Subject: Folding crop-spraying drone

Hello,

We spray vineyards, rice and hillside plots where a tractor can't go. We need a battery-powered drone that folds up, travels in a pickup and is set up by two people at the edge of the field. We expect to take 300 a year. It is a middle-priced product: growers compare prices, but they come back to whoever has the fewest breakdowns.

It must carry 45 litres (45 kg) of spray liquid. With its battery in and the tank empty it should weigh no more than 60 kg. Folded, with blades and spray heads still on, it has to fit a space 1,300 mm long, 900 mm wide and 900 mm high. Unfolding and folding must need no tools. Ready to fly, it has to take off from a farm track 3.6 m wide.

We want at least 14 litres a minute in all, and the pilot must be able to change the drop size in flight. One charge should give at least 6 minutes, starting with a full tank. Our chargers serve 68.4 V lithium packs. Packs are changed at every refill, by hand, by someone in gloves.

The drone works in dust, spray mist and showers, and the liquids attack many paints and plastics. It is set down on rough ground, sometimes with the tank full. It should hold its height over a sloping crop, show the pilot what lies ahead and how much liquid is left, and be usable at dusk.

Drones do tip over. Our workshop must be able to change a damaged arm with hand tools, without cutting or soldering cables.

Please propose a design, including how you would make it at this volume.

Regards,
Head of field equipment

**Design reasoning**

**What it has to lift**

1. **Mass and thrust.** I rate the drone at 50 kg with its battery. My budget by groups is higher: frame 10, legs 3, covers and electrics 5, tank and pumps 4.5, battery 13.5, arms 12.4, rotors 5.2, nozzles 1.2, so 55 kg. I size for the higher figure. With 45 kg of liquid that is 100 kg, or 245 N per rotor on four rotors. For gusts and pull-ups I take 500 N.

2. **Four rotors of 1,422 mm (56 inch).** Ideal hover power is 245 × √(245 / (2 × 1.225 × 1.59)) = 1.95 kW each. A 48 inch rotor would need 17 % more. Six rotors could survive a motor failure, but they add two arms to fold inside 900 mm. So a dead motor brings the drone down, a risk that stays open until the buyer has answered on it. Nobody may be near it in flight: the flight controller must be set to keep it inside a mapped area cleared of people, take-off spot included, with a margin worked out from height and speed. Before release this is to be proved over empty ground.

3. **Motors.** At 70 % rotor efficiency the shaft needs 2.8 kW. If 500 N comes at 2,500 rpm, hover is near 1,750 rpm, so the torque is 2,800 / 183 = 15 N m, and 31 N m at peak. The bought direct-drive motor gives 18 N m rated and 32 N m peak. But 31 N m × 262 rad/s = 8.1 kW is over its 8 kW peak, so a stronger motor is needed unless a run at 500 N shows less. There is no gearbox. Two 6003 bearings carry the shaft.

**Folding 815 mm arms into 1,300 mm**

4. **Z fold.** Rotor centres stand about 1,610 mm apart lengthwise, which leaves 0.19 m between the discs and needs arms of 815 mm. Arms folding straight down would need hinges over 815 mm high, with no height left above them. Arms folding flat at one level would collide, because the hinges are only 648 mm apart. So the rear arms fold forward above and the front arms fold back below.

5. **Sloping frame, tilted hinges.** The frame slopes 10°, and the hinges stand at 566 mm (rear) and 428 mm (front). Hinge axes leaning back 5.7° and 7.7° lower the open rear arms and raise the front ones, so the motors end up within about 25 mm of one height. Each tube is drilled for its own corner, which sets the motor's roll.

6. **Arm tube.** Carbon fibre, 50 × 46 mm. At the socket's mouth the peak moment is 500 N × 0.735 m = 368 N m, and 368,000 / 3,480 mm³ = 106 MPa. A 40 × 36 tube would have half the stiffness.

7. **Hinge and lock.** If the pin takes the whole lift moment alone, the couple between the fork cheeks is 408 N m / 0.069 m = 5.9 kN. At its weakest section, round the M8 thread, that is a mean shear of 5,900 / 62 mm² = 95 MPa in 42CrMo4. Bending comes on top, so the joint is to be tested at peak load. A hinged gate, closed by a lever that passes dead centre, presses the open arm 1.2 mm into a rubber pad with about 1 kN. The pad takes up scatter, so there is no adjuster. A sprung trigger keeps the lever shut.

**A frame that four levers try to twist**

8. **Box beams.** An open arm's rotor stands 725 mm outside the middle of its beam, so it rolls the beam with 500 × 0.725 = 363 N m. Open channels would twist, so beams and crossbeams are 60 × 30 boxes in 6061-T6. The 6 mm flanges take threads and the 3 mm walls take rivet nuts. Bending is at most 500 N × 0.81 m = 405 N m, which at the 12 mm holes gives 405,000 / 7,020 = 58 MPa.

9. **Into the beam.** Five M6 screws hold each hinge. The worst, at the rear, sees about 3.9 kN from roll. An 8 mm doubler inside the wall spreads the pull.

10. **Across the corner.** The roll presses the crossbeam's end at the top and pulls at the bottom with 363 / 0.057 = 6.4 kN. The leg flange carries this through 8 mm dowels, at 6,400 / 50 = 128 MPa shear. Screws alone would rely on friction.

**Liquid and battery in balance**

11. **Places.** The rotors' centre lies at x = 108. The liquid sits at about x = 50 and the battery at 368, so −2.6 and +3.5 kg m largely cancel. An empty drone is a little nose-heavy.

12. **Tank.** Rotomoulded HDPE with 4 mm walls. It stands on four 50 kg load cells, which report what is left.

13. **Spinning discs, not pressure nozzles.** Disc speed sets the drop size in flight. Throwing 8 L/min from a 70 mm disc at 14,000 rpm takes 0.133 kg/s × (51 m/s)² = 350 W, or 0.24 N m, against 0.28 N m rated. They hang under the rear motors.

14. **Pumps.** Two, each 8 L/min. At 1 bar that is 13 W of hydraulic power from a 60 W motor. Check valves at the nozzles stop dripping.

15. **Battery.** 18 cells, 68.4 V, 30 Ah. It drops between two guides onto a socket with floating contacts and is freed by squeezing bars under its handle. Peak draw is 4 × 135 + 17 = 557 A for seconds; pack and socket are rated 600 A for 10 s. Once the pack sags below 557 × 68.4 / 600 = 63.5 V, the same power takes more, so the speed controllers must limit the current, and the thrust then left is to be measured.

**Cables and hoses past a moving hinge**

16. Leads run round the hinge pins and inside the tubes. AWG8 pairs carry 47 A in laden hover. Rear arms part at bullets just inside the hinge and at plugs on the rear board and flight controller; front arms part at ring lugs and one plug. The 12 mm nozzle hoses follow the beams and go through the rear tubes. Boards are varnished and their signal sockets sealed.

17. Radar holds the height. A camera shows the view ahead. On a sloping front leg the lamp would shine 28° too high or back under the drone, and leave that view dark at dusk. So it is strapped to the front crossbar and shines level ahead: 1,000 lm in a 60° beam (0.84 sr) gives 1,000 / 0.84 / 10² = 12 lux at 10 m, against about 3 lux left at the end of civil twilight. Its face lies 12 mm behind the front of the camera's lens, so it can't shine into it, and the whole lamp sits higher than the radar, on the other side.

**Making 300 a year**

- Beams, crossbeams, motor mounts: extruded, sawn, drilled in jigs, so every section is constant.
- Hinge bases, sockets, gates, levers, leg sockets: investment cast A356, machined only where they fit other parts.
- Decks, doublers, bulkhead: laser cut, the bulkhead then bent, with no special tooling.
- Covers in ASA and small housings in PA6-GF30: injection moulded, with draft and even walls. Thermoforming would be cheaper to tool but can't form the rear cover's screw bosses.
- Motor guards: bead foam, in halves.
- Bought: tubes, blades, motors, controllers, pumps, battery, sensors.

**Order of assembly and service**

1. Build the hinge bases; slide doublers into the beams and screw the hinges on from inside.
2. Join beams, crossbeams and decks. Fit dowels and legs, then tighten the deck screws.
3. Fit socket, bus plates, boards and flight controller.
4. Build the arms on the bench, pin them in, thread and plug the leads.
5. Fit trays and covers, lower the tank in, then fit guards, blades and battery.

To change an arm: open the covers, unplug it, free any rear hose, draw the hinge pin.

**Check against the brief**

- 45 litres: about 45 from the outline, full to the brim; to be tested by filling, and the tank enlarged if it holds less.
- 60 kg: met at the rated 50 kg and at my 55 kg budget; to be weighed.
- Folded size: met, about 1,180 × 780 × 790 mm.
- No tools to fold: met. The rear arms must open first, because their aerials and nozzles hang in the front arms' way.
- 3.6 m track: met, about 3.23 m across the tips.
- 14 L/min: pumps are rated 16; to be tested through hoses and valves.
- Drop size in flight: met by disc speed.
- 6 minutes: hover and spraying draw (4 × 47 + 17) A × 68.4 V = 14 kW, and 2.05 kWh × 0.85 / 14 kW = 7.5 min at full weight; to be flown.
- 68.4 V pack, changed by hand: met; to be tried in gloves.
- Dust, showers and mist: to be tested. The motors are open, so their 6003 bearings must be ordered sealed; the parts list doesn't say so yet. The covers shed rain but don't seal, so no jet washing.
- Chemicals: to be tested on paints, plastics and seals. EPDM swells in spray oils, so for those the seals must be of another rubber.
- Rough landings when full: to be tested. The radar hangs only about 0.09 m above the ground, the open spray discs about 0.14 m. Taller stones or stubble would strike them, so longer legs must be worked out; the folded height leaves 0.11 m for them.
- Height, view by day, liquid left: equipment fitted; to be tested in flight.
- Dusk: the lamp lights the view ahead, with about 12 lux at 10 m; to be flown at dusk, in spray mist too.
- Arm change: met for the front arms, with hand tools and plugs. Missed for the rear arms: the nozzle's supply plug is soldered on only after its leads are through the beam, so a new arm needs soldering there. Before release that plug and its socket must change to a type with crimped contacts, which come ready on the new arm's leads and snap into their housing once through the beam. Still to be worked out are a type that takes 7.3 A at 68 V and its room on the rear board. The model below doesn't have this change yet: it still shows the soldered plug with its socket.
- Set-up by two people: 55 kg is 27.5 kg each, or 21 kg with the battery out; lifting is to be tried.
- Few breakdowns: not shown. Hinge castings are to be tested for fatigue and lock pads for creep.
- Price: not costed. The large cover moulds weigh heavily at 300 a year, so this must be done before they are ordered.

design.py (build123d, millimetres) builds the pieces and their assembly, and ends with product, the parts list, where each made piece names the folder of its shop programs. Its other words: bodies: what moves as one, the first standing still; joins: how the copies of a body hold; joints: a tree, each at 0 in the pose drawn; stops: copies that meet at the end of a range; springs: their two ends; order: each copy with the way it comes from, and how far; show: about six seconds of the product at work; limbs: a latch, tab or flap that bends as part of its piece; carries: the load of its use; yearly: how many are made in a year; spec: the ratings, loads, sizes and flows of such a product; drives: what moves each axis; tools: tool points with their payload; balances: it walks, flies, swims or balances; harnesses: wires and cables with their ends, holds and runs, cut to length. Part 1 of 5:

FILE: design.py
"""Folding four-rotor crop-spraying drone, 45 litres. x points forward, y to the left, z up; the arms are folded."""
from collections import defaultdict, namedtuple
from functools import cache
from math import acos, cos, hypot, radians, sin, tan

from build123d import *


# ---------------------------------------------------------------- sizes
RIGHT, LEFT = -1, 1
SIDES = {"right": RIGHT, "left": LEFT}
ENDS = ("rear", "front")
DRAFT, SHUT_OFF = 1, 3  # on moulded walls; on the edges of windows, where the mould's halves meet
STOCK = 0.4  # on cast faces that are machined
CLEAR = {3: 3.4, 4: 4.5, 5: 5.5, 6: 6.6, 8: 8.4}
PILOT = 2.3  # for 2.9 thread-forming screws

# Frame. Places on it are (u, y, w): along the sloping beams, across them, and square to them.
BEAM_SLOPE, BEAM_Y, BEAM_W, BEAM_H = 10, 180, 30, 60
BEAM_WALL, BEAM_FLANGE = 3, 6  # the flanges are tapped, the walls take rivet nuts
FLUSH_NUT_D, FLUSH_NUT_L = 6, 10
BEAM = Pos(100, 0, 497) * Rot(0, BEAM_SLOPE, 0)
BEAM_END = {"rear": -385, "front": 405}
BEAM_IN, BEAM_OUT, BEAM_TOP = BEAM_Y - BEAM_W / 2, BEAM_Y + BEAM_W / 2, BEAM_H / 2
CROSS_U = {"rear": BEAM_END["rear"] + BEAM_W / 2, "front": BEAM_END["front"] - BEAM_W / 2}
CROSS_HALF = BEAM_IN - 0.2  # its milled ends leave the dowels to locate each corner, and bear under load
CROSS_SCREWS_Y, CROSS_WAY_W = (-140, -90, 90, 140), -8
DECK_T, DECK_NOSE = 3, 484
DECK_TOP = BEAM_TOP + DECK_T
DECK_SCREWS_U = {"rear": (-376, -345, -296, -268), "front": (322, 350, 378)}
DECK_PLAN = {  # left half
    "rear": [(-442, 120, 8), (-385, 193, 4), (-258, 193, 4), (-258, 166, 4), (-354, 166, 8), (-354, 96, 8), (-324, 96, 4)],
    "front": [(344, 60, 4), (374, 60, 8), (374, 166, 8), (310, 166, 4), (310, 193, 4), (405, 193, 4), (405, 165, 4), (DECK_NOSE, 125, 10)],
}
BULKHEAD_X, BULKHEAD_T, BULKHEAD_Z, BULKHEAD_FLANGE = 260, 2, (436, 492), 44
BULKHEAD_TONGUE, BULKHEAD_SLOT = (48, 340), (126, 156, 444, 484)  # half width and lower edge; cable slot
BULKHEAD_SCREWS = ((276, 482), (276, 448), (294, 462))
FLANGE_TIE = (293, 480)  # it holds the power trunk off the edge of the right flange
PLATE_U, PLATE_SIZE, PLATE_T = 4, (88, 40), 0.5
POST_U, POST_L, POST_H, POST_SINK, POST_SCREW_Y = 266, 46, 14, 4.5, 187
TIE_MOUNTS_U, HOSE_MOUNTS_U, ARM_PLUG_U, FORK_TIE_X, GUIDE_TIE_X, TIE_MOUNT_H = (-210, -115, 0, 110), (-40, 50), -260, 38, 322, 4.5
DECK_TIES = ((388, 115, -45), (388, 158, 0), (-366, 115, 0))  # u, y, turn
EDGE_GUARD, EDGE_GUARD_L = (374, 140), 36  # where the arms' leads leave the front deck
NOSE_GUARD_Y, BULKHEAD_GUARD_Y = 82, 112  # where the front command cables round the deck and the weighing lead passes under the bulkhead
HOSE, HOSE_D = "white corrugated hose", 12

# Folding joints. A hinge's X runs along the folded arm, its Y toward the beam at rear right and front left and away from it at the other two, its Z up the pin.
HINGE_AT = {"rear": (-215, 566), "front": (433, 428)}
HINGE_TILT = {"rear": 5.7, "front": 7.7}
HINGE_Y, ARM_OFFSET, STOW_ANGLE, OPEN_ANGLE = 250, 22, 1, 125
FOLD = OPEN_ANGLE - STOW_ANGLE
BASE_FACE, BASE_T, BASE_X = HINGE_Y - BEAM_OUT, 10, (-56, 60)
FORK_IN, FORK_OUT, FORK_BOSS, SPACER_T = 30.2, 36, 39, 1  # 0.4 of play for fork and socket as cast
BASE_BOLTS = {"rear": ((-44, -13), (-44, 13), (22, -1.5), (22, -22), (50, -22)), "front": ((-44, -13), (-44, 13), (22, -1.5), (22, 20), (50, 22))}
CABLE_WAY_X, CABLE_WAY_D = -14, 24
DOUBLER_T, DOUBLER_PLAY, DOUBLER_U = 8, 0.5, {"rear": (-383, -254), "front": (272, 403)}
PIN_D, PIN_HEAD = 12, (18, 3)
SOCKET_R, SOCKET_X, SOCKET_FLOOR = 29, (4, 80), 16
RIVET_X = 52
# The clamp round the open arm is drawn across that arm: x toward the gate, y up, z along it.
CLAMP_AT, CLAMP_W, TONGUE_W, CHANNEL_W = 66, 24, 12, 13
GATE_PIN, LEVER_PIN, ROLLER_PIN, TRIGGER_PIN = (4, -39), (-30, 41), (2, 42), (40, 23)
GATE_CENTRE, GATE_R, KNUCKLE_R, ROLLER_D = (2, -2), 38, 7, 8
GATE_TURN, LEVER_TURN, TRIGGER_TURN = 104, 75, 11
SPRING_X, SPRING_Y, SPRING_D, SPRING_WIRE = 52, (14, 25), 3.8, 0.5
SHELL_BACK, SHELL_BORE, GATE_BORE, HORN_TOP = -44, 2 * SOCKET_R + 1, 2 * SOCKET_R + 0.05, 46.6
PAD_SIZE, PAD_BACK, PAD_FLOOR, PAD_SCREW = (32, 18), -33, 3, 11
PAD_SQUEEZE = 1.2  # the gate presses the open arm this far into the pad, with about 1 kN at 75 Shore A

# Arms. A motor's frame stands on the tube's axis: X outward, Z up the shaft.
TUBE_D, TUBE_WALL, ARM_L = 50, 2, 815
TUBE_R = TUBE_D / 2
MOTOR_ROLL = {"rear": 4, "front": -6}
CLIP_X, CLIP_W, CLIP_DROP, CLIP_SCREW, CLIP_FOOT = 213, 24, 90, 6.5, 4.2
CLIP_REACH = BASE_FACE + ARM_OFFSET + CLIP_X * sin(radians(STOW_ANGLE))
BAND_X, BAND_R, BAND_L, BAND_SCREW = CLIP_X + ARM_OFFSET * sin(radians(STOW_ANGLE)), 28, 44, (12, 32.5)
MOUNT_L, MOUNT_TOP, MOUNT_FOOT, MOUNT_SLIT, MOTOR_SCREW, PINCH_SCREW = 70, 36, -35, 2, (20, 46), (18, 34)
MOUNT_KEY_X = -14  # a screw through the foot into a hole of the tube
BELL_D, BELL_Z, BELL_TOP = 134, (52, 94), 102
SHAFT_D, BEARING_D, BEARING_W, BEARING_Z = 17, 35, 10, (44, 78)  # bearing 6003
ESC_X, ESC_HALF, ESC_Z, ESC_BOOT_X = (-288, -100), 36, (24, 39, 63), -130
STRAP_X, STRAP_L, STRAP_RISE, STRAP_SCREW, STRAP_ROOT = -190, 56, 17, (23, 33), 0.9
GUARD_SCREWS, GUARD_SCREW_Z, GUARD_GRIP = ((-32, 56), (32, 56)), 40, 6
HUB_T, HUB_W, HUB_SCREW, BLADE_PIVOT, TOP_PLATE_T, TOP_PLATE_STEP = 10, 36, (14, 10), 42, 5, 2
ROOT_T, ROOT_D, BUSH_D, WASHER_T = 12, 36, 12, 1
BLADE_Z = BELL_TOP + HUB_T + WASHER_T + ROOT_T / 2
BLADE_ROWS = (  # from the pivot: leading edge y and z, trailing edge y and z, thickness
    (13, 10, 0, -10, 0, 8), (30, 17, 0, -17, -1, 10), (52, 20, 1, -25, -5, 9), (80, 25, 4, -42, -12, 8), (122, 31, 8, -61, -22, 7), (185, 32, 8, -60, -19, 6),
    (280, 30, 6, -53, -15, 5), (400, 27, 1, -44, -14, 4.2), (520, 22, -6, -35, -17, 3.4), (610, 16, -14, -28, -22, 2.8), (652, 11, -18, -25, -24, 2.4), (669, 8, -20, -24, -25, 2.2))
BLADE_STOW, HOLDER_T = (-1.5, 4), 25  # the inner and the outer blade's turn toward the tank
BLADE_SWING = {"inner": 240, "outer": 230}
HOLDERS = {"rear": (-412, -54, 164), "front": (-358, -78, 146)}  # place on the arm, lower and upper end
HOLDER_SEAT, HOLDER_ENTRY = TUBE_D - 3, 34  # the foam grips the tube
RELIEF_X, RELIEF_Y, RELIEF_W = -35, (43, 115), 6  # a slit behind the seat, from the lower end
AERIAL_X, AERIAL_L, AERIAL_SPLAY = -245, 212, 4

# Nozzles. The cup and the head hang under the rear motors, each in a frame of its own.
NOZZLE_X, NOZZLE_WAY_D, HEAD_DROP = 10, 16, 13
CUP, HEAD = Pos(NOZZLE_X, 0, 0), Pos(NOZZLE_X, 0, -HEAD_DROP)
CUP_SCREW, CUP_FLOOR, STALK_D, STALK_WALL, STALK_Z = 17, -64, 30, 1.5, (-62, -212)
BOOT_SEAM, CAP_TOP, CAP_SEAT, CAP_RIM, BOWL_FLOOR, HOUSING_D, CAP_SCREW_R = -86, -186, -236, -264, -284, 60, 23.5
STALK_L = STALK_Z[0] - STALK_Z[1] + HEAD_DROP
BARREL_D, SHROUD_Z, SHROUD_D, DISC_Z, DISC_D = 38, -352, 80, -364, 70
BOWL_RIM, BOWL_SCREW_Z, BARREL_SEAM, BARREL_SCREW_Z = CAP_RIM - 0.5, -274, -316.5, -320
FEED_X, FEED_TOP, FEED_IN, FEED_SLOPE, FEED_LUG = 50, -200, (17, -343), 25, 2.5
HEAD_SCREWS = (330, 90, 210)  # round the head; the first also holds the feed pipe

# Landing gear. A skid lies in a plane that leans inward; its corners are (x, height in that plane).
SKID_D, SKID_WALL, SKID_Y, SKID_LEAN = 30, 2, 238, 9.5
SKID_BENDS = (68, 68, 68, 68, 68, 80)  # the tube cracks in tighter bends
LEG_FOOT_X, LEG_RAKE = {"rear": -463, "front": 645}, {"rear": 23, "front": -28.5}
SKID_ARCH = ((-289, 0), (-186, 88), (328, 88), (434, 0))
LEG_L, SLEEVE_FROM = {"rear": 548, "front": 428}, {"rear": 470, "front": 295}
SLEEVE_D, SLEEVE_BORE, SLEEVE_EAR, FLANGE_T = 37, SKID_D + 0.2, 24, 6
SLEEVE_SCREWS = {"rear": (14, 50), "front": (10, 76)}
FLANGE_PLAN = {  # left side
    "rear": [(-384, 193, 3), (-288, 193, 5), (-288, 140, 20), (-350, 106, 10), (-382, 106, 5)],
    "front": [(250, 193, 5), (402, 193, 3), (402, 106, 5), (370, 106, 10), (310, 146, 20), (250, 162, 5)],
}
CORNER_TIE_Y = (138, 116)
FLANGE_SCREWS = {end: (*((CROSS_U[end], y) for y in CORNER_TIE_Y), *on_side_beam) for end, on_side_beam in (
    ("rear", ((-344, 186), (-322, 186), (-298, 180))), ("front", ((282, 180), (264, 180))))}
CORNER_BOLT, CORNER_BOSS = (396, 174), 12  # the front leg lies under it, so it comes down through deck and beam
DOWEL_D, DOWELS = 8, {end: ((CROSS_U[end], sum(CORNER_TIE_Y) / 2), (u, 177)) for end, u in (("rear", -374), ("front", 382))}  # they carry the arms' roll across each corner
DOWEL_SEAT = DOWEL_D - 0.02  # a press fit for ISO 2338 m6 in beams and crossbeams
CROSSBAR_D, CROSSBAR_AT, TEE_SKEW = 20, {"rear": 300, "front": 244}, 8.5
TEE_SCREWS = ((25, 17.5), (25, -17.5), (42, 0))
LAMP_Y, LAMP_SIZE, LAMP_SCREW = 80, (104, 54), (16, 17)  # on the front crossbar, clear of the radar
RADAR_AT, RADAR_D, RADAR_H = (430, -70, 193), 86, 104
PYLON_WALL, PYLON_TOP = 3, 5
PYLON_SCREWS_Y, RADAR_WAY_D = (RADAR_AT[1] - 14, RADAR_AT[1] + 14), 12

# Covers. The rear ones are drawn in the plane of the rear hinges, the front ones on the beams.
SHELL, SHELL_FILLET, FLUTE_FILLET = 2.5, 1.2, 0.6
TAIL = Pos(HINGE_AT["rear"][0], 0, HINGE_AT["rear"][1]) * Rot(0, -HINGE_TILT["rear"], 0)
TAIL_RIM = ((-250, 22), (-74, 22), (-60, 37), (120, 37))
TAIL_PLAN = ((-150, 138), (-92, 208), (-2, 208), (22, 184))
TAIL_TOP = 106
TAIL_EARS = ((23, 84, 37), (-151, 60, 22))
ANTENNA_AT, ANTENNA_H = (-59, 155, 114), 59
HATCH_X, HATCH_HALF, HATCH_SCREWS = (-82, 1), 88, ((-9, 56), (-73, 56))
HATCH_H, HATCH_WALL = 10, 2
HATCH_SPRUE, HATCH_SPRUE_D = (sum(HATCH_X) / 2, 0), 3  # cut off level with the rim
HATCH_GAP, HATCH_GASKET_T, TRAY_FOOT_T = 1, 1.5, 4
TRAY_POST = (-415, 108)  # under the rear deck
BEACON_AT = (-113, 0, 100)
NOSE_RIM = ((100, DECK_TOP), (434, DECK_TOP), (550, 13), (660, 13))
NOSE_ROWS = (  # u, half width, lower crease w, ridge y and w, crown y and w
    (170, 194, 62, 170, 102, 150, 110), (240, 194, 62, 168, 106, 136, 117), (305, 194, 62, 168, 107, 125, 122), (365, 194, 56, 166, 106, 115, 124),
    (410, 193, 46, 160, 97, 110, 116), (452, 188, 34, 153, 76, 105, 98), (498, 174, 17, 144, 42, 100, 60), (556, 146, -14, 124, -4, 92, 4))
NOSE_TRAY_PLAN, NOSE_FLOOR = ((407, 190, 5), (455, 184, 60), (505, 160, 40), (541, 95, 20)), -42
NOSE_WELL, NOSE_TRAY_WELL = (468, 112), (440, 92)
NOSE_DRAIN, NOSE_DRAIN_D = (511, 50), 4  # at the lowest edge of the tray's floor
BAY_HALF, BAY_FRONT, BAY_NOTCH = 140, 345, (42, 380)
CAMERA_U = 470

# Tank and filler.
TANK_WALL, TANK_EDGE = 4, 14
TANK_TOP_SIDE = ((-150, 560), (200, 560), (300, 606), (252, 704), (200, 728), (-128, 728), (-183, 674), (-185, 606))
TANK_TOP_CROSS = ((112, 550), (197, 606), (193, 673), (22, 733))
TANK_TOP_PLAN = ((-200, 118), (-100, 204), (232, 204), (310, 120))
TANK_SUMP_SIDE = ((113, 240), (177, 287), (197, 391), (201, 612), (-178, 612), (-128, 455), (-77, 338), (4, 268))
TANK_SUMP_CROSS = ((120, 236), (142, 310), (147, 612))
TANK_PARTING = 614
CELLS_U, CELL_Y, CELL_SCREW, CELL_H, CELL_GAP = (-178, 76), 177, 18, 20, 2
ClosedNut = namedtuple("ClosedNut", "thread d flange_d flange_t length")
COLLAR_NUT = ClosedNut(4, 6, 9, 1, 15)
Insert = namedtuple("Insert", "thread pocket_d length pocket_depth")
SEAT_INSERT, OUTLET_INSERT = Insert(6, 9, 12, 15), Insert(4, 7, 9, 12)  # heat-set in blind moulded bosses, so the wetted wall is whole
TANK_SEAT = BEAM_TOP + CELL_H
FILLER_TILT = 15
FILLER = Pos(37, -82, 734) * Rot(FILLER_TILT, 0, 0)
LID_PLAN = [(45, 75, 150), (-45, 75, 150), (-100, 62, 40), (-100, -62, 40), (-45, -75, 150), (45, -75, 150), (100, -62, 40), (100, 62, 40)]
NECK_IN, MOUTH_IN, MOUTH_Z, LID_Z = 8, 28, (714, 750), (12.3, 27)
COLLAR_SCREWS = ((40, 55), (-40, 55), (80, 0), (-80, 0), (40, -55), (-40, -55))
COLLAR_GAP, COLLAR_GASKET_T, LID_GASKET_T = 2, 3, 4
LID_PIN, LATCH_PIN = (83, 10), (-81, 22)
SEAL_LAND, BEAD_H, BEAD_HALF = 21.6, 0.5, 13
LID_PRESSED = -0.25  # the lid sinks into its gasket while the hook passes the bead
OUTLET = Plane(origin=(145, 0, 263.5), x_dir=(64, 0, 47), z_dir=(47, 0, -64)).location
OUTLET_D, OUTLET_SCREW, OUTLET_FLANGE, OUTLET_REACH = 24, (23, 27), (58, 66), 61
OUTLET_HOLE = 5.8  # for M4: it takes up the scatter of the inserts in the moulded tank
PUMPS = Pos((OUTLET * Pos(0, 0, OUTLET_REACH)).position)
PORT_L, PUMP_SPOUT = 32, (28, 61, 42)  # ports M24 x 1.5
FLOAT = Plane(origin=(181, 0, 307.8), x_dir=(0, 1, 0), z_dir=(104, 0, -20)).location
BREATHER = Plane(origin=(37, 79, 713), x_dir=(1, 0, 0), z_dir=(0, 60, 171)).location
FLOAT_HOLE, FLOAT_STEM, BREATHER_HOLE = 23, 16, 12

# Battery and electrics
BATTERY_X, BATTERY_SIZE, BATTERY_TOP = 368, (140, 250, 268), 562
GUIDE_Z, GUIDE_SCREWS, RAIL_ROOT = 450, ((0, 19), (0, -19)), 1
PLUG_X, PLUG_Z = (442, 470), 494
RIB_Y, PLUG_PLAY = 137.7, 0.7  # the guides leave the pack 0.3 each way, so its plug takes no side load
CATCH_PIVOT, CATCH_HALF, CATCH_Y, CATCH_TURN = (131, 541), 10, 142.5, 2.4
BUS_U, BUS_W, BUS_SIZE, BUS_SCREW, BUS_STUD = (410, 454), 43, (36, 92, 5), 12, (10, 37)
BUS_MIDDLE, HOOD_HALF, HOOD_TOP, HOOD_WALL, HOOD_SCREW = sum(BUS_U) / 2, (45.5, 52), 72, 2, 16
SOCKET_HALF, FUSE_D, FUSE_H, ARCH_SEAL_T = 24, 12, 20, 8
BOARD_T, BOARD_R, STANDOFF_H = 1.6, 3, 8
FRONT_BOARD_SIZE, FRONT_BOARD_HOLE = (60, 140), (26, 66)
REAR_BOARD_SIZE, REAR_BOARD_HOLE = (46, 140), (19, 66)
FRONT_BOARD = BEAM * Pos(448, 0, BEAM_TOP - STANDOFF_H) * Rot(0, 180, 0)
REAR_BOARD = BEAM * Pos(-350, 0, DECK_TOP + STANDOFF_H)
CONTROLLER, CONTROLLER_SCREW = BEAM * Pos(-412, 0, DECK_TOP), (20, 50)
METER_Z, WEIGH_Z, HUB_Z = 365, 466, 416

# ---------------------------------------------------------------- features
CUT, KEEP = Mode.SUBTRACT, Mode.INTERSECT
X, Y, Z = Vector(1, 0, 0), Vector(0, 1, 0), Vector(0, 0, 1)
HERE = Location()
Bore = namedtuple("Bore", "at along d depth kind", defaults=("drill",))  # kind: drill, ream, tap or blind


def point(frame, *at):
    return (frame * Pos(Vector(*at))).position


def way(frame, direction):
    return point(frame, direction) - frame.position


def four(a, b):
    return [(a, b), (-a, b), (-a, -b), (a, -b)]


def polar(r, angle):
    return r * cos(radians(angle)), r * sin(radians(angle))


def rect(x0, x1, y0, y1, r=0):
    return [(x0, y0, r), (x1, y0, r), (x1, y1, r), (x0, y1, r)]


def oblong(half_x, half_y, r, x=0, y=0):
    return rect(x - half_x, x + half_x, y - half_y, y + half_y, r)


def both_y(half):
    return [*half, *((p[0], -p[1], *p[2:]) for p in reversed(half))]


def both_x(half):
    return [*half, *((-p[0], *p[1:]) for p in reversed(half))]


def corners_of(corners):
    """Each corner of an outline with the ways to its neighbours and its radius."""
    spots = [Vector(c[0], c[1]) for c in corners]
    for k, c in enumerate(corners):
        yield spots[k], (spots[k - 1] - spots[k]).normalized(), (spots[(k + 1) % len(spots)] - spots[k]).normalized(), c[2] if len(c) > 2 else 0


def inset(corners, by):
    """The outline with every side moved inward."""
    turn = 1 if sum(a[0] * b[1] - a[1] * b[0] for a, b in zip(corners, [*corners[1:], corners[0]])) > 0 else -1
    moved = []
    for p, back, on, r in corners_of(corners):
        n0, n1 = Z.cross(-back) * turn, Z.cross(on) * turn
        q = p + (n0 + n1) * (by / (1 + n0.dot(n1)))
        moved.append((q.X, q.Y, r and max(r - by * (1 if on.cross(back).Z * turn > 0 else -1), 0.5)))
    return moved


def sketch(corners, axis="z", level=0):
    """A face from corners (a, b) or (a, b, radius): (x, y) across z, (x, z) across y, (y, z) across x."""
    lift = lambda p: Vector({"z": (p.X, p.Y, level), "y": (p.X, level, p.Y), "x": (level, p.X, p.Y)}[axis])
    bends = []
    for p, back, on, r in corners_of(corners):
        half = acos(max(-1, back.dot(on))) / 2
        bends.append([lift(q) for q in ((p + back * (r / tan(half)), p + (back + on).normalized() * (r / sin(half) - r), p + on * (r / tan(half))) if r else (p,))])
    edges = []
    for bend, following in zip(bends, bends[1:] + bends[:1]):
        if len(bend) == 3:
            edges.append(Edge.make_three_point_arc(*bend))
        if (following[0] - bend[-1]).length > 1e-6:
            edges.append(Edge.make_line(bend[-1], following[0]))
    return Face(Wire(edges))


def tiers(rows, axis="z", mode=Mode.ADD, at=HERE):
    """A ruled loft through (level, outline) rows."""
    loft([at * sketch(corners, axis, level) for level, corners in rows], ruled=True, mode=mode)


def pad(corners, axis, start, end, mode=Mode.ADD, draft=0, at=HERE):
    """An extrusion, narrowing by its draft from start to end."""
    if draft:
        tiers([(start, corners), (end, inset(corners, abs(end - start) * tan(radians(draft))))], axis, mode, at)
    else:
        extrude(at * sketch(corners, axis, min(start, end)), abs(end - start), dir=way(at, {"x": X, "y": Y, "z": Z}[axis]), mode=mode)


def parted_pad(corners, axis, start, parting, end, mode=Mode.ADD, draft=DRAFT):
    """An extrusion with draft both ways from its parting."""
    tiers([(level, inset(corners, abs(level - parting) * tan(radians(draft)))) for level in (start, parting, end)], axis, mode)


def block(x0, x1, y0, y1, z0, z1, r=0, mode=Mode.ADD, draft=0, at=HERE):
    pad(rect(x0, x1, y0, y1, r), "z", z0, z1, mode, draft, at)


def turned(profile, origin=(0, 0, 0), along=Z, mode=Mode.ADD, at=HERE):
    """A revolve of corners (radius, height) about an axis."""
    place = at * Plane(origin=origin, z_dir=along).location
    revolve(place * sketch(profile, "y"), Axis(place.position, way(place, Z)), mode=mode)


def rod(origin, along, d, length, mode=Mode.ADD, draft=0, at=HERE):
    turned([(0, 0), (d / 2, 0), (d / 2 - length * tan(radians(draft)), length), (0, length)], origin, along, mode, at)


def drill(bores):
    add([Solid.make_cylinder(b.d / 2, b.depth, Plane(origin=b.at, z_dir=b.along)) for b in bores], mode=CUT)


def carried(bores, frame):
    return [b._replace(at=point(frame, b.at), along=way(frame, b.along)) for b in bores]


def mirrored(bores):
    flip = lambda v: Vector(v) - Y * (2 * Vector(v).Y)
    return [b._replace(at=flip(b.at), along=flip(b.along)) for b in bores]


def other_hand(shape):
    with BuildPart() as piece:
        add(shape.mirror(Plane.XZ))
    return piece.part


def inside_corners(shape, angle=45):
    """The edges at which two faces meet in a hollow, and turn by more than that angle."""
    beside = defaultdict(list)
    for face in shape.faces():
        for edge in face.edges():
            beside[edge].append(face)
    normals = {edge: [face.normal_at(edge @ 0.5) for face in faces] for edge, faces in beside.items() if len(faces) == 2}
    return ShapeList(edge for edge, (a, b) in normals.items() if a.get_angle(b) > angle and a.cross(b).dot(edge % 0.5) < 0)


def hexagon(flats):
    return [polar(flats / 2 / cos(radians(30)), a) for a in range(0, 360, 60)]


def rounded_body(side, cross, plan, edge, wall, parting=0):
    """What a side, a cross and a plan outline have in common, with all edges rounded; with a wall, the room inside it."""
    with BuildPart() as core:
        pad(inset(side, edge), "y", -300, 300)
        pad(inset(both_x(cross), edge), "x", -400, 400, KEEP)
        if plan:
            parted_pad(inset(both_y(plan), edge), "z", parting - 200, parting, parting + 200, KEEP)
        offset(amount=edge - wall, kind=Kind.ARC)
    return core.part


def under(rim, depth=300):
    """The outline of all that lies under a rim line (over it, with a negative depth)."""
    return [*rim, (rim[-1][0], -depth), (rim[0][0], -depth)]


# ---------------------------------------------------------------- frames
def hand_of(end, side):
    """1 where the beam lies on the hinge's +Y: rear right and front left."""
    return -side if end == "rear" else side


def hinge_frame(end, side):
    x, z = HINGE_AT[end]
    return Pos(x, side * HINGE_Y, z) * Rot(0, -HINGE_TILT[end], 0) * Rot(0, 0, 0 if end == "rear" else 180)


def tube_in_hinge(hand, angle):
    return Rot(0, 0, -hand * angle) * Pos(0, -hand * ARM_OFFSET, 0)


def clamp_in_hinge(hand):
    tube = tube_in_hinge(hand, OPEN_ANGLE)
    across = way(tube, Y * hand)
    return Plane(origin=point(tube, CLAMP_AT, 0, 0), x_dir=across, z_dir=across.cross(Z)).location


def arm_frame(end, side):
    return hinge_frame(end, side) * tube_in_hinge(hand_of(end, side), STOW_ANGLE)


def motor_frame(end, side):
    return arm_frame(end, side) * Pos(ARM_L, 0, 0) * Rot(-MOTOR_ROLL[end] * hand_of(end, side), 0, 0)


def clip_frame(end, side):
    """y toward the beam, the foot on -z."""
    hand, up = hand_of(end, side), Z if end == "rear" else -Z
    return hinge_frame(end, side) * Plane(origin=(CLIP_X, hand * (BASE_FACE - CLIP_REACH), 0), x_dir=(Y * hand).cross(up), z_dir=up).location


def skid_frame(side):
    return Pos(0, side * SKID_Y, SKID_D / 2) * Rot(side * SKID_LEAN, 0, 0)


def leg_frame(end, side, up):
    """z up the leg, x toward the other leg of the same skid."""
    return skid_frame(side) * Pos(LEG_FOOT_X[end], 0, 0) * Rot(0, LEG_RAKE[end], 0) * Pos(0, 0, up) * Rot(0, 0, 0 if end == "rear" else 180)


def on_beam(frame, *at):
    p = point(BEAM.inverse() * frame, *at)
    return p.X, p.Z


# ---------------------------------------------------------------- frame
PLATE_SCREWS = four(PLATE_SIZE[0] / 2 - 6, PLATE_SIZE[1] / 2 - 8)


def beam_bores(side):
    outer = lambda u, w, d, kind="drill": Bore((u, side * BEAM_OUT, w), Y * -side, d, BEAM_WALL, kind)
    inner = lambda u, w, d, kind="drill": Bore((u, side * BEAM_IN, w), Y * side, d, BEAM_WALL, kind)
    flange = lambda u, y, up, d: Bore((u, side * y, up * BEAM_TOP), Z * -up, d, BEAM_FLANGE, "tap")
    bores = []
    for end in ENDS:
        hinge = hinge_frame(end, side)
        for x, z in BASE_BOLTS[end]:  # the screw goes in through the inner wall
            bores += [outer(*on_beam(hinge, x, 0, z), CLEAR[6]), inner(*on_beam(hinge, x, 0, z), 11)]
        bores += [wall(*on_beam(hinge, CABLE_WAY_X, 0, 0), CABLE_WAY_D) for wall in (outer, inner)]
        bores += [outer(*on_beam(clip_frame(end, side), x, 0, -CLIP_DROP), FLUSH_NUT_D) for x in (-CLIP_SCREW, CLIP_SCREW)]
        bores += [flange(u, BEAM_Y, 1, 5) for u in DECK_SCREWS_U[end]]
        bores += [flange(u, y, -1, 6) for u, y in FLANGE_SCREWS[end] if y > BEAM_IN]
        bores += [Bore((u, side * y, -BEAM_TOP), Z, DOWEL_SEAT, BEAM_FLANGE, "ream") for u, y in DOWELS[end][1:]]
    bores += [Bore((CORNER_BOLT[0], side * CORNER_BOLT[1], k * BEAM_TOP), Z * -k, CLEAR[6], BEAM_FLANGE) for k in (-1, 1)]
    bores += [flange(u + k * CELL_SCREW, CELL_Y, 1, 4) for u in CELLS_U for k in (-1, 1)]
    bores += [Bore((u, side * CELL_Y, k * BEAM_TOP), Z * -k, 12, BEAM_FLANGE) for u in CELLS_U for k in (-1, 1)]
    bores += [flange(POST_U + b.at[0], BEAM_Y, 1, 4) for b in POST_BORES[:2]]
    bores += [inner(*on_beam(HERE, x, 0, z), FLUSH_NUT_D) for x, z in BULKHEAD_SCREWS]
    bores += [inner(*on_beam(HERE, BATTERY_X + x, 0, GUIDE_Z + z), FLUSH_NUT_D) for x, z in GUIDE_SCREWS]
    return bores + [outer(PLATE_U + u, w, 3, "tap") for u, w in PLATE_SCREWS if side == RIGHT]


BEAM_SECTION = ((BEAM_W / 2, BEAM_TOP, 2), (BEAM_W / 2 - BEAM_WALL, BEAM_TOP - BEAM_FLANGE, 0.5))  # outside and inside


def box_section(centre, axis, start, end):
    for outline, mode in zip(BEAM_SECTION, (Mode.ADD, CUT)):
        pad(oblong(*outline, centre), axis, start, end, mode)


def side_beam(side):
    with BuildPart() as beam:
        box_section(side * BEAM_Y, "x", *BEAM_END.values())
        drill(beam_bores(side))
    return beam.part


def make_right_beam():
    return side_beam(RIGHT)


def make_left_beam():
    return side_beam(LEFT)


CROSSBEAM_BORES = [Bore((0, y, BEAM_TOP), -Z, 5, BEAM_FLANGE, "tap") for y in CROSS_SCREWS_Y] + [
    Bore((0, k * y, -BEAM_TOP), Z, d, BEAM_FLANGE, "tap") for k in (-1, 1) for d, spots in ((5, PYLON_SCREWS_Y), (6, CORNER_TIE_Y)) for y in spots] + [
    Bore((0, k * DOWELS["rear"][0][1], -BEAM_TOP), Z, DOWEL_SEAT, BEAM_FLANGE, "ream") for k in (-1, 1)]


def hinge_doubler(end):
    """It lies inside the beam under the hinge base's screws, and leads their pull to the flanges. Drawn flat: x is u, y is w"""
    frame, half = hinge_frame(end, LEFT), BEAM_TOP - BEAM_FLANGE - DOUBLER_PLAY
    with BuildPart() as doubler:
        pad(rect(*DOUBLER_U[end], -half, half, 4), "z", 0, DOUBLER_T)
        with Locations(*[on_beam(frame, x, 0, z) for x, z in BASE_BOLTS[end]]):
            Hole(CLEAR[6] / 2)
        with Locations(on_beam(frame, CABLE_WAY_X, 0, 0)):
            Hole(CABLE_WAY_D / 2)
    return doubler.part


def make_rear_hinge_doubler():
    return hinge_doubler("rear")


def make_front_hinge_doubler():
    return hinge_doubler("front")


def make_crossbeam():
    with BuildPart() as beam:
        box_section(0, "y", -CROSS_HALF, CROSS_HALF)
        drill(CROSSBEAM_BORES + CROSSBEAM_WAYS)
    return beam.part


CROSSBEAM_WAYS = [*(Bore((k * BEAM_W / 2, y, CROSS_WAY_W), X * -k, CABLE_WAY_D, BEAM_WALL) for k, y in four(1, RADAR_AT[1])), Bore((0, RADAR_AT[1], -BEAM_TOP), Z, RADAR_WAY_D, BEAM_FLANGE)]


def six(a, b):
    return [*four(a, b), (a, 0), (-a, 0)]


def deck_holes(end):
    return [(u, k * BEAM_Y) for u in DECK_SCREWS_U[end] for k in (-1, 1)] + [(CROSS_U[end], y) for y in CROSS_SCREWS_Y]


SOCKET_EARS = ((360, 34), (478, 16))
SOCKET_SCREWS = both_y(SOCKET_EARS)


def deck_bores(end):
    tap = lambda frame, x, y, d: Bore((on_beam(frame, x, y, 0)[0], y, DECK_T), -Z, d, DECK_T, "tap")
    if end == "rear":
        return [tap(REAR_BOARD, *p, 3) for p in six(*REAR_BOARD_HOLE)] + [tap(CONTROLLER, *p, 3) for p in four(*CONTROLLER_SCREW)]
    return [tap(FRONT_BOARD, *p, 3) for p in six(*FRONT_BOARD_HOLE)] + [Bore((*p, DECK_T), -Z, FLUSH_NUT_D, DECK_T) for p in SOCKET_SCREWS + both_y([NOSE_WELL, NOSE_TRAY_WELL])]


def deck(end, drilled=True):
    with BuildPart() as plate:
        pad(both_y(DECK_PLAN[end]), "z", 0, DECK_T)
        with Locations(*deck_holes(end)):
            Hole(CLEAR[5] / 2)
        with Locations(*both_y([TRAY_POST if end == "rear" else CORNER_BOLT])):
            Hole(CLEAR[5 if end == "rear" else 6] / 2)
        if drilled:
            drill(deck_bores(end))
    return plate.part


def make_rear_deck(drilled=True):
    return deck("rear", drilled)


def make_front_deck(drilled=True):
    return deck("front", drilled)


BOX_SCREW_Y = 24
BULKHEAD_HOLES = [(k * BOX_SCREW_Y, z) for k in (-1, 1) for z in (METER_Z, HUB_Z, WEIGH_Z)]


def make_bulkhead():
    t, (low, high), (tongue, foot) = BULKHEAD_T, BULKHEAD_Z, BULKHEAD_TONGUE
    with BuildPart() as bulkhead:
        pad(both_y([(0, BEAM_IN, 2 * t), (BULKHEAD_FLANGE, BEAM_IN)]), "z", foot, high)
        pad(both_y([(t, BEAM_IN - t, t), (BULKHEAD_FLANGE, BEAM_IN - t)]), "z", foot, high, CUT)
        pad(both_x([(tongue, foot, 8), (tongue, low, 8), (BEAM_OUT, low), (BEAM_OUT, high)]), "x", 0, BULKHEAD_FLANGE, KEEP)
        for k in (-1, 1):
            pad(rect(k * BULKHEAD_SLOT[0], k * BULKHEAD_SLOT[1], *BULKHEAD_SLOT[2:], 6), "x", 0, t, CUT)
            drill([Bore((x - BULKHEAD_X, k * BEAM_IN, z), Y * -k, CLEAR[4], t) for x, z in BULKHEAD_SCREWS])
        drill([Bore((0, y, z), X, CLEAR[4], t) for y, z in BULKHEAD_HOLES])
    return bulkhead.part


def flat_plate(size, t, r, holes=(), d=0):
    with BuildPart() as plate:
        with BuildSketch():
            RectangleRounded(*size, r)
            if holes:
                with Locations(*holes):
                    Circle(d / 2, mode=CUT)
        extrude(amount=t)
    return plate.part


def make_data_plate():
    return flat_plate(PLATE_SIZE, PLATE_T, 2, PLATE_SCREWS, CLEAR[3])


POST_BORES = [*(Bore((x, 0, POST_H), -Z, CLEAR[4], POST_H) for x in (-17, 17)), Bore((0, POST_SCREW_Y - BEAM_Y, POST_H), -Z, 4, POST_H, "tap")]
POST_SINKS = [b._replace(d=8, depth=POST_SINK, kind="blind") for b in POST_BORES[:2]]


def make_cover_post():
    with BuildPart() as post:
        block(-POST_L / 2, POST_L / 2, -10, 15, 0, POST_H)
        drill(POST_BORES + POST_SINKS)
    return post.part


def guide_skin(wall):
    """The battery guide stands on the beam's inner face: y up, z toward the battery."""
    with BuildPart() as skin:
        pad(inset(both_y([(-33, 24, 5), (0, 30, 60), (33, 24, 5)]), wall), "z", -1, 27 - wall, draft=DRAFT)
        for x, y in GUIDE_SCREWS:
            rod((x, y, 28), -Z, 11 + 2 * wall * 0.8, 25 + 1.5 * wall, CUT, DRAFT)
    return skin.part


GUIDE_WAY = both_x([(10 + 25.5 * tan(radians(SHUT_OFF)), -2), (10, 23.5, 1)])


def make_battery_guide():
    with BuildPart() as guide:
        add(guide_skin(0))
        add(guide_skin(3), mode=CUT)
        fillet(inside_corners(guide.part), 1.5)
        split(bisect_by=Plane.XY)
        for x in (-22, 22):  # rails that the pack's rib runs between and its shoulder rests on
            block(x - 2, x + 2, -23, 23, 26, 38, 1, draft=DRAFT)
            fillet(guide.edges(Select.NEW), RAIL_ROOT)
        pad(GUIDE_WAY, "x", -40, 40, CUT)
        drill([Bore((x, y, 0), Z, CLEAR[4], 4) for x, y in GUIDE_SCREWS])
    return guide.part


# ---------------------------------------------------------------- folding joint
CLAMP = clamp_in_hinge(1)


def across_clamp(at, d, kind="ream", width=CLAMP_W):
    return Bore((*at, width / 2), -Z, d, width, kind)


def beside_open_arm(along, across):
    return tuple(point(tube_in_hinge(1, OPEN_ANGLE), along, across, 0))[:2]


BASE_BORES = [Bore((0, 0, FORK_BOSS), -Z, PIN_D, 2 * FORK_BOSS, "ream"), Bore((CABLE_WAY_X, BASE_FACE, 0), -Y, CABLE_WAY_D + 1, BASE_T),
              *(Bore((x, BASE_FACE, z), -Y, 5, 35) for x, z in BASE_BOLTS["rear"][:2]),  # on through the back wall
              *(Bore((x, BASE_FACE, z), -Y, 6, BASE_T, "tap") for x, z in sorted({*BASE_BOLTS["rear"], *BASE_BOLTS["front"]})),
              *carried([across_clamp(GATE_PIN, 4), across_clamp(LEVER_PIN, 4.1, width=TONGUE_W),
                        *(Bore((SHELL_BACK, k * PAD_SCREW, 0), X, 3, PAD_BACK - SHELL_BACK, "tap") for k in (-1, 1))], CLAMP)]


@cache
def make_hinge_base_a(drilled=True):
    face, ring = BASE_FACE - BASE_T, CLAMP_AT - CLAMP_W / 2
    with BuildPart() as base:
        pad(rect(*BASE_X, -FORK_OUT, FORK_OUT, 5), "y", face, BASE_FACE)
        # fork with its back wall
        pad([(54, face), (54, 36, 6), (8, -19, 16), (*beside_open_arm(ring - 14, -2), 20), beside_open_arm(ring - 1, -12), beside_open_arm(ring - 1, -37), (-50, face)], "z", -FORK_OUT, FORK_OUT)
        pad([(70, face), (70, -90), beside_open_arm(110, -SHELL_BORE / 2), beside_open_arm(-8, -SHELL_BORE / 2), (-31, face)], "z", -FORK_IN, FORK_IN, CUT)
        for k in (-1, 1):
            rod((0, 0, k * FORK_OUT), Z * k, 27, FORK_BOSS - FORK_OUT, draft=25)
            pad([(20, 12), (50, 40), (46, 43), (16, 15)], "z", k * FORK_OUT, k * (FORK_OUT + 2), draft=10)
        # half shell of the clamp, with the lugs of gate and lever
        pad([(-12, 34), (-24, 28, 20), (SHELL_BACK, 19, 8), (SHELL_BACK, -19, 8), (-22, -36, 20), (0, -37), (GATE_PIN[0], -37), (GATE_PIN[0], -31.9), (0, -31.9), (0, 0), (-12, 0)], "z", -CLAMP_W / 2, CLAMP_W / 2, at=CLAMP)
        pad([(-30, 24), (-37, 18), (-37, -18), (-30, -26)], "z", -CLAMP_W / 2 - 3, 0, at=CLAMP)
        rod((*GATE_PIN, -CLAMP_W / 2), Z, 2 * KNUCKLE_R, CLAMP_W, at=CLAMP)
        pad([(-4, -50), (15, -50), (15, -20), (-4, -20)], "z", -TONGUE_W / 2 - 0.3, TONGUE_W / 2 + 0.3, CUT, at=CLAMP)
        pad([(-36, 16), (-36, 47, 6), (-24, 47, 6), (-20, 26)], "z", -TONGUE_W / 2, TONGUE_W / 2, at=CLAMP)
        rod((0, 0, -CLAMP_W), Z, SHELL_BORE, 2 * CLAMP_W, CUT, at=CLAMP)
        block(PAD_BACK, 0, -PAD_SIZE[0] / 2 - 0.3, PAD_SIZE[0] / 2 + 0.3, -PAD_SIZE[1] / 2 - 0.3, CLAMP_W, mode=CUT, at=CLAMP)
        if drilled:
            drill(BASE_BORES)
    return base.part


def make_hinge_base_b(drilled=True):
    return other_hand(make_hinge_base_a(drilled))


def make_clamp_pad():
    """Its hollow face is the open arm's stop and the lock's spring. z stands on its back."""
    with BuildPart() as rubber:
        pad(oblong(PAD_SIZE[0] / 2, PAD_SIZE[1] / 2, 2), "z", 0, 9)
        rod((0, -CLAMP_W, PAD_SQUEEZE - PAD_BACK), Y, 2 * SOCKET_R, 2 * CLAMP_W, CUT)
        for k in (-1, 1):
            turned([(0, 0), (CLEAR[3] / 2, 0), (CLEAR[3] / 2, PAD_FLOOR), (3.1, PAD_FLOOR), (3.1, 10), (0, 10)], (k * PAD_SCREW, 0, 0), mode=CUT)
    return rubber.part


GATE_BORES = [across_clamp(GATE_PIN, 4.1)]


def gate_horn(stock):
    """The roller rides over its nose and drops onto the seat under it, past dead centre."""
    face, low = ROLLER_PIN[0] - ROLLER_D / 2 + stock, ROLLER_PIN[1] - ROLLER_D / 2 + stock
    return [(-10, 30), (-10, HORN_TOP, 2), (face + 0.3, HORN_TOP + stock, 4 + stock), (face - 0.35, low, 3.2 - stock), (5, low), (9, 33), (9, 30)]


def make_clamp_gate(drilled=True):
    stock = 0 if drilled else STOCK
    with BuildPart() as gate:
        rod((*GATE_CENTRE, -CLAMP_W / 2), Z, 2 * GATE_R, CLAMP_W)
        pad([(-10, 50), (-10, 0), (4, 0), (4, -50), (50, -50), (50, 50)], "z", -CLAMP_W, CLAMP_W, KEEP)
        pad([(-5, -50), (GATE_PIN[0] + KNUCKLE_R + 1, -50), (GATE_PIN[0] + KNUCKLE_R + 1, -20), (-5, -20)], "z", -CLAMP_W, CLAMP_W, CUT)
        for outline in ([(10, -25), (8, -32), (-3, -32, KNUCKLE_R - 0.1), (-3, -46, KNUCKLE_R - 0.1), (4.25, -46), (4.35, -49.5), (9, -49.5, 3), (27, -30), (20, -20)],  # knuckle, with the heel that stops it
                        gate_horn(stock),
                        [(36, 14), (43.5, 6.5), (43.5, 4.5), (36, 4.5)]):  # nib for the trigger
            pad(outline, "z", -TONGUE_W / 2, TONGUE_W / 2)
        Hole(GATE_BORE / 2 - stock)
        for k in (-1, 1):  # only the middle of the bore is machined, and bears
            rod((0, 0, k * TONGUE_W / 2), Z * k, SHELL_BORE, CLAMP_W, CUT)
        block(-11, 0, 0, SHELL_BORE / 2 + 0.2, -CLAMP_W, CLAMP_W, mode=CUT)
        if drilled:
            drill(GATE_BORES + GATE_EYE)
    return gate.part


GATE_EYE = [across_clamp((19, -29.5), 5, "drill")]
LEVER_CHANNEL = [(-45, 5), (-45, 60), (-28, 60), (-28, 48.5), (-18, 51), (-1, 51), (15, 42), (36, 29.5), (44, 28), (46.5, 23), (46.5, 5)]
LEVER_BORES = [across_clamp(LEVER_PIN, 4), across_clamp(ROLLER_PIN, 4), across_clamp(TRIGGER_PIN, 3), Bore((SPRING_X, 23, 0), Y, 4.2, SPRING_Y[1] - 23, "blind")]


def make_lock_lever(drilled=True):
    with BuildPart() as lever:
        pad([(-37, 34.5, 6), (-38, 50, 9), (-20, 55, 25), (0, 55, 25), (17, 45.5), (38, 33, 20), (57, 30, 1), (57, 23, 1), (46, 23, 2), (42, 17, 2), (37, 18), (30, 27, 20), (17, 35.5, 20), (2, 38, 20), (-14, 35.5)],
            "z", -CLAMP_W / 2, CLAMP_W / 2)
        chamfer([e for f in lever.faces().filter_by(Axis.Z) for e in f.edges()], 0.6)
        pad(LEVER_CHANNEL, "z", -CHANNEL_W / 2, CHANNEL_W / 2, CUT)
        with Locations(Pos(50, 31.4) * Rot(0, 0, -9)), GridLocations(2.8, 0, 4, 1):  # grooves for the thumb
            Cylinder(0.8, CLAMP_W, mode=CUT)
        if drilled:
            drill(LEVER_BORES)
    return lever.part


TRIGGER_BORES = [across_clamp(TRIGGER_PIN, 3.1, width=TONGUE_W)]
TRIGGER_SEAT = [Bore((SPRING_X, 16, 0), -Y, 4.2, 16 - SPRING_Y[0], "blind")]
TRIGGER_HEEL = ((33, 31.2), (30.7, 32.55, 0.6), (29, 29.7, 0.8))  # it rests under the lever's roof, so that the spring stays pressed

def make_trigger(drilled=True):
    with BuildPart() as trigger:
        pad([*TRIGGER_HEEL, (36.6, 23.5, 2), (36.6, 20, 2), (44.5, 13, 2), (44.5, 4), (41, 4), (41, 3), (45, -1, 1), (48, -1, 1), (48, 11, 2), (57, 11, 1.5), (57, 16, 1), (47.5, 16, 2), (43.2, 21, 2), (43.2, 26.5, 3), (38, 26.5, 2)],
            "z", -TONGUE_W / 2, TONGUE_W / 2)
        if drilled:
            drill(TRIGGER_BORES + TRIGGER_SEAT)
    return trigger.part


def sleeve(outer, bore, length, edge=0):
    with BuildPart() as ring:
        with BuildSketch():
            Circle(outer / 2)
            if bore:
                Circle(bore / 2, mode=CUT)
        extrude(amount=length)
        if edge:
            chamfer(ring.edges().filter_by(GeomType.CIRCLE).group_by(SortBy.RADIUS)[-1], edge)
    return ring.part


ROLLER_BORE, EDGE = 4.1, 0.4


def make_lock_roller():
    return sleeve(ROLLER_D, ROLLER_BORE, TONGUE_W, EDGE)


def make_trigger_spring():
    return sleeve(SPRING_D, SPRING_D - 2 * SPRING_WIRE, SPRING_Y[1] - SPRING_Y[0])


PIN_SHANK, PIN_L, PIN_THREAD, PIN_DRILLED = PIN_D - 0.06, 2 * FORK_BOSS - 0.2, 17, 22


def make_hinge_pin():
    (head, high), r = PIN_HEAD, PIN_SHANK / 2
    with BuildPart() as pin:
        turned([(0, -high), (head / 2, -high), (head / 2, 0), (r, 0), (r, PIN_L - EDGE), (r - EDGE, PIN_L), (0, PIN_L)])
        turned([(0, PIN_DRILLED), (3.4, PIN_DRILLED - 1.24), (3.4, PIN_THREAD), (4, PIN_THREAD), (4, 0), (0, 0)], (0, 0, PIN_L), -Z, CUT)
    return pin.part


def make_hinge_spacer():
    return sleeve(22, PIN_D + 0.3, SPACER_T)


SOCKET_BORE, SOCKET_CAST_BORE = TUBE_D + 0.1, TUBE_D - 0.7
SOCKET_BAND_R, SOCKET_BAND_X = SOCKET_R - 0.02, 50  # machined from here on, where the clamp grips it
SOCKET_MOUTH = rect(-23, 11, -22, 22, 9)
SOCKET_BORES = [Bore((0, ARM_OFFSET, SOCKET_R), -Z, PIN_D, 2 * SOCKET_R, "ream"), *(Bore((RIVET_X, k * SOCKET_R, 0), Y * -k, 3, 5, "ream") for k in (-1, 1))]


def make_arm_socket(drilled=True):
    (x0, x1), r = SOCKET_X, SOCKET_R
    with BuildPart() as socket:
        pad(rect(-r, r, -r, r, 9), "x", x0, 48)
        turned([(0, x0), (38, x0), (38, 16), (r - 0.4, 48), (0, 48)], along=X, mode=KEEP)
        turned([(0, 30), (SOCKET_BAND_R, 30), (SOCKET_BAND_R, x1 - 1), (r - 1, x1), (0, x1)], along=X)
        if not drilled:
            turned([(0, SOCKET_BAND_X), (SOCKET_BAND_R + STOCK, SOCKET_BAND_X), (SOCKET_BAND_R + STOCK, x1 - 1), (0, x1 - 1)], along=X)
        pad([(-11, 11, 10.9), (16, 11), (26, r - 1), (8, 33, 12), (-11, 33, 10.9)], "z", -r, r)
        rod((SOCKET_FLOOR, 0, 0), X, SOCKET_BORE if drilled else SOCKET_CAST_BORE, x1, CUT)
        pad(SOCKET_MOUTH, "x", -12, SOCKET_FLOOR, CUT)
        if drilled:
            drill(SOCKET_BORES)
    return socket.part


def make_arm_tube(end, side):
    """The holes for the socket's pins and the mount's screw are drilled in one jig, and set the motor's roll."""
    root, tip, bore = SOCKET_FLOOR - ARM_L, MOUNT_L / 2, TUBE_R - TUBE_WALL
    with BuildPart() as tube:
        turned([(bore, root), (TUBE_R - EDGE, root), (TUBE_R, root + 1), (TUBE_R, tip - 1), (TUBE_R - EDGE, tip), (bore, tip)], along=X)
        drill([Bore((MOUNT_KEY_X, 0, 0), -Z, 5.1, TUBE_D), *carried([Bore((RIVET_X, -TUBE_D, 0), Y, 3.1, 2 * TUBE_D)], motor_frame(end, side).inverse() * arm_frame(end, side))])
        drill([Bore((ESC_BOOT_X, 0, 0), Z, 22, TUBE_D)])  # cable holes
        if end == "rear":
            drill([Bore((NOZZLE_X, 0, 0), -Z, 18, TUBE_D), Bore((AERIAL_X, 0, 0), -Z, 12, TUBE_D)])
    return tube.part


BAND_LUG_Z = (-5.4, 4.6)
BAND_BORES = [Bore((k * BAND_SCREW[0], BAND_SCREW[1], 5), -Z, CLEAR[3], 11) for k in (-1, 1)]


def make_arm_band(drilled=True):
    half, lean = BAND_L / 2, BAND_L / 2 * tan(radians(0.6))
    with BuildPart() as band:
        turned([(0, -half), (BAND_R - lean, -half), (BAND_R, 0), (BAND_R - lean, half), (0, half)], along=X)
        parted_pad(rect(24, 37, *BAND_LUG_Z, 1), "x", -half + 3, 0, half - 3, draft=0.6)
        turned([(0, -half), (TUBE_R + lean, -half), (TUBE_R, 0), (TUBE_R + lean, half), (0, half)], along=X, mode=CUT)
        parted_pad(rect(20, 40, -1, 1), "x", -half, 0, half, CUT, -0.6)
        if drilled:
            drill(BAND_BORES)
    return band.part


CLIP_BORES = [Bore((x, CLIP_REACH, -CLIP_DROP), -Y, CLEAR[4], CLIP_FOOT) for x in (-CLIP_SCREW, CLIP_SCREW)]
CLIP_WRAP, JAW_T, JAW_ROOT, JAW_TURN = 129, 4.6, (25.5, 16), 8.6


def strut(a, b, t):
    side = Z.cross(Vector(b) - Vector(a)).normalized() * (t / 2)
    return [tuple(p)[:2] for p in (Vector(a) + side, Vector(a) - side, Vector(b) - side, Vector(b) + side)]


def make_stow_clip(drilled=True):
    half, bore, t, draft = CLIP_W / 2, BAND_R + 0.03, JAW_T, DRAFT
    lean = half * tan(radians(draft))
    with BuildPart() as clip:
        turned([(bore, 0), (bore + lean, -half), (bore + t - lean, -half), (bore + t, 0), (bore + t - lean, half), (bore + lean, half)], along=X)
        parted_pad([(0, 0), polar(60, CLIP_WRAP), (-70, 0), polar(60, -CLIP_WRAP)], "x", -half, 0, half, CUT, -draft)
        lip = [*strut(polar(bore + 1.8, CLIP_WRAP - 2.5), (-27, 39), 3)[:2], (-25, 40), (-28.2, 40), (-28.2, 38)]
        webs = [lip, [(y, -z) for y, z in reversed(lip)]]  # lead-in lips with blunt tips
        heel, face = -CLIP_DROP - 12, CLIP_REACH - CLIP_FOOT
        webs += [rect(face, CLIP_REACH, heel, -50),
                 strut(polar(bore + 2, 14), (CLIP_REACH - 2, -53), 3.2), strut(polar(bore + 2.2, -12), (face - 8, -64.5), 3.2), strut((53.8, -42.5), (59, -29), 2.4)]
        for web in webs:
            parted_pad(web, "x", -half, 0, half, draft=draft)
        parted_pad([(face + 1, heel + 1), (face - 3, heel + 1), (face - 9, -CLIP_DROP), (face - 9, -63), (53.8, -42.5), (59, -29), (face + 1, -51)], "x", -1.9, 0, 1.9, draft=3)  # rib between the screws
        fillet(inside_corners(clip.part, 20).filter_by(lambda edge: edge.center().Y > bore + 2 * t and edge.length > 5), 0.8)  # foot and rib; the jaws stay slim to spring
        if drilled:
            drill(CLIP_BORES)
    return clip.part


# ---------------------------------------------------------------- propulsion
MOUNT_BORES = [*(Bore((x, y, MOUNT_TOP), -Z, CLEAR[5], 5) for x, y in four(*MOTOR_SCREW)),
               *(Bore((k * PINCH_SCREW[0], PINCH_SCREW[1], -6), Z, CLEAR[5], 5.2, "blind") for k in (-1, 1)),
               *(Bore((k * PINCH_SCREW[0], PINCH_SCREW[1], MOUNT_SLIT / 2), Z, 5, 8, "tap") for k in (-1, 1)),
               *(Bore((NOZZLE_X + x, y, MOUNT_FOOT), Z, 3, 5, "tap") for x, y in four(CUP_SCREW, CUP_SCREW)), Bore((NOZZLE_X, 0, MOUNT_FOOT), Z, NOZZLE_WAY_D, 13),
               Bore((MOUNT_KEY_X, 0, MOUNT_FOOT), Z, 5, 11, "tap")]


def make_motor_mount(drilled=True):  # an extruded slit clamp
    half = MOUNT_L / 2
    with BuildPart() as mount:
        rod((-half, 0, 0), X, TUBE_D + 8, MOUNT_L)
        pad(both_x([(52, MOUNT_TOP, 1), (52, MOUNT_TOP - 5, 1), (15, MOUNT_TOP - 5, 2), (15, 20)]), "x", -half, half)
        pad(both_x([(22, MOUNT_FOOT, 1), (22, MOUNT_FOOT + 5, 1), (11, MOUNT_FOOT + 5, 1), (11, -20)]), "x", -half, half)
        pad(rect(20, 40, -6, 9, 1), "x", -half, half)
        rod((-half, 0, 0), X, TUBE_D, MOUNT_L, CUT)
        if drilled:
            block(-half, half, 0, 45, -MOUNT_SLIT / 2, MOUNT_SLIT / 2, mode=CUT)
            drill(MOUNT_BORES)
    return mount.part


STATOR_BORES = [*(Bore((x, y, MOUNT_TOP), Z, 5, 9, "tap") for x, y in four(*MOTOR_SCREW)),
                *(Bore((x, k * y, GUARD_SCREW_Z), Y * -k, 4, 8, "tap") for x, y in GUARD_SCREWS for k in (-1, 1))]


def make_motor_stator():
    top, seat_d = BEARING_Z[1] + BEARING_W, BEARING_D - 0.02  # seats N7
    with BuildPart() as stator:
        turned([(14, MOUNT_TOP), (60, MOUNT_TOP), (60, 48), (22, 48), (22, 68), (41, 68), (41, 60), (47, 60), (47, 82), (41, 82), (41, 73), (22, 73), (22, top), (14, top)])
        for x, y in GUARD_SCREWS:
            for k in (-1, 1):
                block(x - 6, x + 6, k * 25, k * y, MOUNT_TOP, 48)
        with Locations((0, 0, 71)):
            with PolarLocations(52.5, 36):  # wound teeth
                Box(13, 7.4, 28)
            with PolarLocations(60.3, 36):
                Box(3, 9.4, 22)
        drill([Bore((0, 0, MOUNT_TOP), Z, seat_d, BEARING_Z[0] + BEARING_W - MOUNT_TOP), Bore((0, 0, top), -Z, seat_d, BEARING_W), *STATOR_BORES])
    return stator.part


ROTOR_BORES = [*(Bore((x, y, BELL_TOP), -Z, 4, 9, "tap") for x, y in four(*HUB_SCREW)), Bore((0, 0, BEARING_Z[0]), Z, 8, 18, "tap")]


def make_motor_rotor():
    r, (low, high), shaft = BELL_D / 2, BELL_Z, SHAFT_D / 2
    shoulder = BEARING_Z[1] + BEARING_W
    with BuildPart() as rotor:
        turned([(0, BEARING_Z[0] + 0.3), (shaft - 0.5, BEARING_Z[0] + 0.3), (shaft, BEARING_Z[0] + 0.8), (shaft, shoulder), (11, shoulder), (11, high - 3), (r - 2, high - 3), (r - 2, low), (r, low), (r, high),
                (24, high), (24, BELL_TOP - 2), (r + 4, BELL_TOP - 3), (r + 4, BELL_TOP - 1.5), (r - 8, BELL_TOP), (6, BELL_TOP), (6, BELL_TOP + 2.5), (5.5, BELL_TOP + 3), (0, BELL_TOP + 3)])
        with Locations((0, 0, high - 1.5)), PolarLocations(40, 6):  # cooling air passes up to the vanes
            Cylinder(13, 3, mode=CUT)
        with Locations((0, 0, high + 2.5)), PolarLocations(r - 6, 24):
            Box(14, 1.6, 7, rotation=(0, 0, 20))
        with Locations((0, 0, 71)), PolarLocations(r - 3, 42):  # magnets
            Box(2.8, 8, 22)
        for a in range(15, 360, 45):  # heads of the screws in ring and fan
            turned([(0.9, -0.5), (2.2, -0.5), (2.2, 0.7), (0.9, 0.7)], (*polar(r, a), high - 6), (*polar(1, a), 0))
            turned(rect(1, 2.8, -0.6, 1), (*polar(r - 11, a), BELL_TOP), mode=CUT)
        drill(ROTOR_BORES)
    return rotor.part


def make_bearing_inner_ring():
    return sleeve(22.8, SHAFT_D, BEARING_W)


def make_bearing_outer_ring():
    return sleeve(BEARING_D, 23.2, BEARING_W, 0.3)


BEARING_SPACER = (21, SHAFT_D + 0.2, BEARING_Z[1] - BEARING_Z[0] - BEARING_W)


def make_bearing_spacer():  # the shaft's screw clamps both inner rings through it
    return sleeve(*BEARING_SPACER, EDGE)


def make_shaft_washer():
    return sleeve(22, CLEAR[8], 2)


ESC_LUGS_X = (-262, -190, -116)
ESC_BORES = [Bore((STRAP_X + x, y, STRAP_RISE + 1), Z, 3, 9, "tap") for x, y in four(*STRAP_SCREW)]
